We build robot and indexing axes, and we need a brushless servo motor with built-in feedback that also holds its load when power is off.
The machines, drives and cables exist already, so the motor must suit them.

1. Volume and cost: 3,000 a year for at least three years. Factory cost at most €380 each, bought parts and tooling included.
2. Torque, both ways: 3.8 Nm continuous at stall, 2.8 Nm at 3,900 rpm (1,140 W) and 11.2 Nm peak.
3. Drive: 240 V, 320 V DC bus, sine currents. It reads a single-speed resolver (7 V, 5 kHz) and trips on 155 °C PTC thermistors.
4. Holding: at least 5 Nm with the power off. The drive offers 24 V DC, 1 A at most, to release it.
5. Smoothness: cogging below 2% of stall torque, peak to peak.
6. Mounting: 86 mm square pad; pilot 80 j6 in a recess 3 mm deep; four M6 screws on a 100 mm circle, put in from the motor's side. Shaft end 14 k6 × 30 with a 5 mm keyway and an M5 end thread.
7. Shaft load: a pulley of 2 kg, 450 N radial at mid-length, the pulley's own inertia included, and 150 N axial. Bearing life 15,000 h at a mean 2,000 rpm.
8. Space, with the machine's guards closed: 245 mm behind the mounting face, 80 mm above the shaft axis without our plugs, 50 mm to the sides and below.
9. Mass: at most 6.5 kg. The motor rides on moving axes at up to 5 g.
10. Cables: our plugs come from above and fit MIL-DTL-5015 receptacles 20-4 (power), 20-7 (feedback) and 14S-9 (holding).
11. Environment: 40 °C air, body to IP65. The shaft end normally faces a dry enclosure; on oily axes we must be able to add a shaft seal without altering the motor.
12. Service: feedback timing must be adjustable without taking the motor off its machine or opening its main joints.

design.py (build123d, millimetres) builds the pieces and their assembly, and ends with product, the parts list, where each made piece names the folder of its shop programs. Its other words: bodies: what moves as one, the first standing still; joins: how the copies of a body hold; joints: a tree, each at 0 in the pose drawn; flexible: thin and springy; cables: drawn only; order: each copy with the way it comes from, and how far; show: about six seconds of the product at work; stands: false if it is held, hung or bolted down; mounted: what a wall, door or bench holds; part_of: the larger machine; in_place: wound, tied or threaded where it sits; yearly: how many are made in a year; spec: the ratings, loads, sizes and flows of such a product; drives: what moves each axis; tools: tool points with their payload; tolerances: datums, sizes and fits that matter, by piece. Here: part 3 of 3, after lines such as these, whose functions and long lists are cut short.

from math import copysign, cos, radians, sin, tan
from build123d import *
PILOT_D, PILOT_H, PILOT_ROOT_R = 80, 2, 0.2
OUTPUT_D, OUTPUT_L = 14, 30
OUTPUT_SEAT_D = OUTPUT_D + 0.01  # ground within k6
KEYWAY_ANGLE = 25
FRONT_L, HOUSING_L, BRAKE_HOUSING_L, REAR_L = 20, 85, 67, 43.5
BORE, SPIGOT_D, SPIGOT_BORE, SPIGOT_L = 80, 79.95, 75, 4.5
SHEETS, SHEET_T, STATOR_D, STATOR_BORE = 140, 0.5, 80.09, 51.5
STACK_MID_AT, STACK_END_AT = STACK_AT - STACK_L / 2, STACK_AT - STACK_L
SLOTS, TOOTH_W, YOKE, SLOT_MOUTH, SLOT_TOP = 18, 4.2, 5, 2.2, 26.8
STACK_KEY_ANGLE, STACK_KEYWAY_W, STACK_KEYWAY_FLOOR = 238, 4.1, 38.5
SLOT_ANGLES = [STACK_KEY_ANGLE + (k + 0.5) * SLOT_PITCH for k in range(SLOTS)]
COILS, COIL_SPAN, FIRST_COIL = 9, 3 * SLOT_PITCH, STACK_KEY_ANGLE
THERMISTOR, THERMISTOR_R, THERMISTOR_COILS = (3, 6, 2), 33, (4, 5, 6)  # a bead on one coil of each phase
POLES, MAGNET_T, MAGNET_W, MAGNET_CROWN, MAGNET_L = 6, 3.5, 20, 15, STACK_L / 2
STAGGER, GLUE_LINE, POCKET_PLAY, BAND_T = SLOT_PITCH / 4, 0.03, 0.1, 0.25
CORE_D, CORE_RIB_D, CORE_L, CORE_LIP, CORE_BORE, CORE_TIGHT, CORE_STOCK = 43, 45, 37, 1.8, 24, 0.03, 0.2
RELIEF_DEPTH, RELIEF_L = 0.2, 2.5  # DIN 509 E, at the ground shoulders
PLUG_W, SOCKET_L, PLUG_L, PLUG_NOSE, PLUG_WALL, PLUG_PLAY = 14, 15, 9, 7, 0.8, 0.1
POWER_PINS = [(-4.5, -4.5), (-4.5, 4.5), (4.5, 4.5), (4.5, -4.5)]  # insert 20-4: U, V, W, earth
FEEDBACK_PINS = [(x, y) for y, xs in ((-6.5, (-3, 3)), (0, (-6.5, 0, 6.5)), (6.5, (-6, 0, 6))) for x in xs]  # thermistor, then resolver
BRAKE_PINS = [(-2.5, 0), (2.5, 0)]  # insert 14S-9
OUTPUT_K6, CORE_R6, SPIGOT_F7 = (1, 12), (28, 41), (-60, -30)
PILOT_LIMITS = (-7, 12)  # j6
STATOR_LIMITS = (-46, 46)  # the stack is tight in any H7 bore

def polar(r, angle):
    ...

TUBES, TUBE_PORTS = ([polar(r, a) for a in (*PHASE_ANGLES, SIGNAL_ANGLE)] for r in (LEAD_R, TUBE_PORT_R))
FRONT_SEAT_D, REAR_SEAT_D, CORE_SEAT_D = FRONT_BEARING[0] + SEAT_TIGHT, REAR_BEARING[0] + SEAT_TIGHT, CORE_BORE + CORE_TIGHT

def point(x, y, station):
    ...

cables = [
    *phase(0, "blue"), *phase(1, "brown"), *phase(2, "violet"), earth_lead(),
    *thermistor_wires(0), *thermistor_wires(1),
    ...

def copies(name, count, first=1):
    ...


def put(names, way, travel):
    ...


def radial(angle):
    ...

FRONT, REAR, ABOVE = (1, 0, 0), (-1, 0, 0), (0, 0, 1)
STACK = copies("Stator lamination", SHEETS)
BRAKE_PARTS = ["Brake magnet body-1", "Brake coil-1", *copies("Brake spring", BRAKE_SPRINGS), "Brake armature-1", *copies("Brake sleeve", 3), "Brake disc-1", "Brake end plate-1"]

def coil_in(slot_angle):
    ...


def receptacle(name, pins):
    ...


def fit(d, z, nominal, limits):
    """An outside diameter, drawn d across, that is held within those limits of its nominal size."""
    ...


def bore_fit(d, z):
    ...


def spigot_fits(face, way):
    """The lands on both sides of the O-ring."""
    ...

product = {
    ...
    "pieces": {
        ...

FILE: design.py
        "Clamp screw": {"bought": "ISO4762 M3x8"},
        "Earth screw": {"bought": "ISO4762 M4x6"},
        "Earth washer": {"bought": "DIN137 M4"},
        "Receptacle screw": {"bought": "ISO4762 M2.5x6", "finish": "blackened steel"},
        "Cover screw": {"bought": "ISO7380 M3x8", "finish": "blackened steel"},
        "Locating pin": {"bought": "ISO2338 5x10"},
        "Stator pin": {"bought": "ISO2338 4x10"},
    },
    "bodies": {
        "frame": ["Stator housing-1"],
        "rotor": ["Shaft-1", "Core key-1", *copies("Rotor core", 2), *copies("Rotor magnet", 2 * POLES), *copies("Rotor band", 2), "Front bearing inner ring-1", "Rear bearing inner ring-1", "Shaft circlip-1",
                  "Brake hub-1", "Hub key-1", "Hub circlip-1", "Brake disc-1", "Resolver spacer-1", "Resolver key-1", "Resolver rotor-1", "Resolver nut-1"],
    },
    "joins": [
        # each insert goes into the die with stock in its seat, which is bored out in one chucking with the bell's spigot
        ["Front bearing insert-1", "Front end bell-1", "overmould"], ["Rear bearing insert-1", "Rear end bell-1", "overmould"],
        *[[a, b, "weld"] for a, b in zip(STACK, STACK[1:])],  # laser seams in the three grooves
        # shrunk in over the two pins, and gripped as far as the undercut at the collar
        *[[sheet, "Stator housing-1", "press"] for sheet in STACK[:-round(RELIEF_L / SHEET_T)]],
        # lacing and impregnating varnish bond the whole winding, and its leads, to every sheet
        *[[f"Slot liner-{k + 1}", STACK[SHEETS // 2], "glue"] for k in range(SLOTS)],
        *[[f"{name}-{k + 1}", coil_in(a), "glue"] for name in ("Slot liner", "Slot wedge") for k, a in enumerate(SLOT_ANGLES)],
        *[[f"Phase barrier-{k + 1}", f"Stator coil-{k % COILS + 1}", "glue"] for k in range(2 * COILS)],
        *[[f"End turn sleeve-{k // COILS + 1}", f"Phase barrier-{k + 1}", "glue"] for k in range(2 * COILS)],
        ["Star splice-1", "Stator coil-1", "glue"], *[[f"Thermistor-{n + 1}", f"Stator coil-{k + 1}", "glue"] for n, k in enumerate(THERMISTOR_COILS)],
        *[[core, "Shaft-1", "press"] for core in copies("Rotor core", 2)],  # shrunk on at 250 C, before the magnets
        *[[f"Rotor magnet-{k + 1}", f"{other}-{k // POLES + 1}", "glue"] for k in range(2 * POLES) for other in ("Rotor core", "Rotor band")],
        ["Front bearing inner ring-1", "Shaft-1", "press"], ["Rear bearing inner ring-1", "Shaft-1", "press"], ["Brake hub-1", "Shaft-1", "press"],
        *[[pin, "Stator housing-1", "press"] for pin in copies("Stator pin", 2)],  # with sealant
        ["Locating pin-1", "Stator housing-1", "press"], ["Locating pin-2", "Stator housing-1", "press"], ["Locating pin-3", "Brake housing-1", "press"],
        ["Rating plate-1", "Stator housing-1", "glue"], ["Hot surface sign-1", "Rear cover-1", "glue"],
        # thread locker on the nut and the short screws, which the motor shakes
        ["Resolver nut-1", "Shaft-1", "glue"],
        *[[screw, "Brake housing-1", "glue"] for screw in copies("Brake screw", 3) + copies("Receptacle screw", 4, 9)],
        *[[screw, "Rear end bell-1", "glue"] for screw in copies("Clamp screw", 3) + copies("Receptacle screw", 8) + copies("Cover screw", 4)],
        *[[tube, "Brake housing-1", "glue"] for tube in copies("Lead tube", len(TUBES))],  # epoxy
        *[[f"{name} socket-1", "Rear end bell-1", "glue"] for name in ("Phase", "Signal")],  # bedded in silicone
        *[[f"{name} plug-1", f"{name} socket-1", "snap"] for name in ("Phase", "Signal")],
    ],
    "tolerances": {
        "Shaft": {"features": [fit(OUTPUT_SEAT_D, OUTPUT_L / 2, OUTPUT_D, OUTPUT_K6), fit(CORE_SEAT_D, STACK_MID_AT, CORE_BORE, CORE_R6)]},
        "Rotor core": {"features": [bore_fit(CORE_BORE, CORE_L / 2)]},
        "Stator lamination": {"features": [fit(STATOR_D, SHEET_T / 2, STATOR_D, STATOR_LIMITS)]},
        "Stator housing": {"features": [bore_fit(BORE, -SPIGOT_L / 2), bore_fit(BORE, -HOUSING_L / 2)]},
        "Front end bell": {"features": [fit(PILOT_D, PILOT_H / 2, PILOT_D, PILOT_LIMITS), *spigot_fits(-FRONT_L, -1)]},
        "Brake housing": {"features": [*spigot_fits(0, 1), bore_fit(BORE, SPIGOT_L / 2 - BRAKE_HOUSING_L)]},
        "Rear end bell": {"features": spigot_fits(0, 1)},
    },
    "joints": [{"name": "shaft", "type": "hinge", "on": "frame", "moves": "rotor", "at": point(0, 0, 0), "axis": list(FRONT)}],
    "drives": [{"joint": "shaft", "by": ["Stator coil-1", "Rotor magnet-1"], "rated": 3.8, "peak": 11.2, "speed": 23400, "brake": True}],
    "tools": [{"on": "Shaft-1", "at": point(0, 0, OUTPUT_L / 2), "payload_kg": 2}],  # a pulley or a coupling
    "cables": cables,
    "order": [
        {"group": "stator", "steps": [
            {"put": STACK[:1]}, *[put(sheet, FRONT, 5) for sheet in STACK[1:]],
            put(copies("Slot liner", SLOTS), FRONT, 80),
            *[{"put": [name], "in_place": "wound"} for name in copies("Stator coil", COILS)],
            put(copies("Slot wedge", SLOTS), FRONT, 90),
            put(copies("Phase barrier", COILS), FRONT, 15), put(copies("Phase barrier", COILS, COILS + 1), REAR, 15),
            put("End turn sleeve-1", FRONT, 20), put("End turn sleeve-2", REAR, 20),
            put(["Star splice-1", *copies("Thermistor", 3)], REAR, 10)]},
        {"group": "front end", "steps": [
            {"put": ["Front bearing insert-1"]}, put("Front end bell-1", FRONT, 30),  # the bell is cast round it
            put(["Front bearing outer ring-1", "Front bearing inner ring-1"], REAR, 25), put("Bore circlip-1", REAR, 12), put("Spigot O-ring-1", REAR, 8)]},
        {"group": "rotor", "steps": [
            {"put": ["Shaft-1"]}, put("Core key-1", radial(KEYWAY_ANGLE), 10), put("Rotor core-2", FRONT, 135), put("Rotor core-1", FRONT, 100),
            *[put(f"Rotor magnet-{row * POLES + k + 1}", radial(KEYWAY_ANGLE + way * (STAGGER + k * 360 / POLES)), 15) for row, way in enumerate((1, -1)) for k in range(POLES)],
            *[{"put": [name], "in_place": "wound"} for name in copies("Rotor band", 2)], put("Hub key-1", radial(KEYWAY_ANGLE), 10),
            put("@front end", FRONT, 60), put("Shaft circlip-1", FRONT, 40)]},
        {"group": "brake", "steps": [
            {"put": ["Brake housing-1"]}, put("Locating pin-3", REAR, 12), put("Spigot O-ring-2", FRONT, 8),
            put(BRAKE_PARTS, REAR, 55), put(copies("Brake screw", 3), REAR, 60), put(copies("Lead tube", len(TUBES)), REAR, 60)]},
        {"group": "rear end", "steps": [
            {"put": ["Rear bearing insert-1"]}, put("Rear end bell-1", REAR, 20),  # the bell is cast round it
            put("Wave spring-1", FRONT, 20), put("Bearing O-ring-1", FRONT, 12), put("Spigot O-ring-3", FRONT, 8)]},
        {"group": "cover", "steps": [{"put": ["Rear cover-1"]}, put("Cover O-ring-1", FRONT, 6)]},
        {"put": ["Stator housing-1"]}, put("Locating pin-1", FRONT, 12), put("Locating pin-2", REAR, 12), put(copies("Stator pin", 2), radial(STACK_KEY_ANGLE), 15),
        put("@stator", REAR, 95), put("@rotor", FRONT, 205),
        put("@brake", REAR, 120),  # the leads are pushed into their tubes while it is still 45 off, and drawn through from behind
        # the brake is released with 24 V while its warmed hub goes in
        put("Brake hub-1", REAR, 70), put("Hub circlip-1", REAR, 60), put(["Rear bearing outer ring-1", "Rear bearing inner ring-1"], REAR, 50),
        put("@rear end", REAR, 55), put(copies("Tie bolt", 4), FRONT, 185),
        put("Resolver spacer-1", REAR, 45), {"put": ["Resolver key-1"], "path": [[0, *polar(5, KEYWAY_ANGLE)], [-35, 0, 0]]},
        put("Resolver rotor-1", REAR, 40), put("Resolver nut-1", REAR, 15), put("Resolver stator-1", REAR, 40),
        put(copies("Resolver clamp", 3), REAR, 35), put(copies("Clamp screw", 3), REAR, 40), put(["Phase socket-1", "Signal socket-1"], REAR, 20),
        put([*copies("Large gasket", 2), "Small gasket-1"], ABOVE, 10),
        put(receptacle("Power", POWER_PINS), ABOVE, 20), put(receptacle("Feedback", FEEDBACK_PINS), ABOVE, 20), put(receptacle("Brake", BRAKE_PINS), ABOVE, 20),
        put(copies("Receptacle screw", 12), ABOVE, 30),
        # the lug and the two plugs hang from the large receptacles, and have come down through their ports
        put("Earth lug-1", REAR, 35), put("Earth washer-1", REAR, 35), put("Earth screw-1", REAR, 40),
        {"put": ["Phase plug-1", "Signal plug-1"], "path": [[0, 0, PLUG_NOSE + 1], [-20, 0, 0]]},
        put("@cover", REAR, 10), put(copies("Cover screw", 4), REAR, 15), put("Rating plate-1", (0, 1, 0), 10), put("Hot surface sign-1", REAR, 10),
    ],
    "show": [{"move": {"shaft": 90}, "seconds": 0.7}, {"move": {"shaft": 180}, "seconds": 0.7}, {"move": {"shaft": -180}, "seconds": 1.6}, {"move": {"shaft": 1080}, "seconds": 3, "steady": True}],
    "stands": False, "mounted": ["Front end bell-1"], "part_of": "robot or machine axis",
    "spec": {
        "size": [250, 88, 114.5], "grams": 5650,
        "volts": 240, "watts": 1140,
        "mates": [["Front end bell-1", "PCD 100"]],
        "loads": [{"on": "Shaft-1", "newtons": 450, "way": [0, 0, -1], "at": point(0, 0, OUTPUT_L / 2)}, {"joint": "shaft", "newton_metres": 11.2}],
    },
}
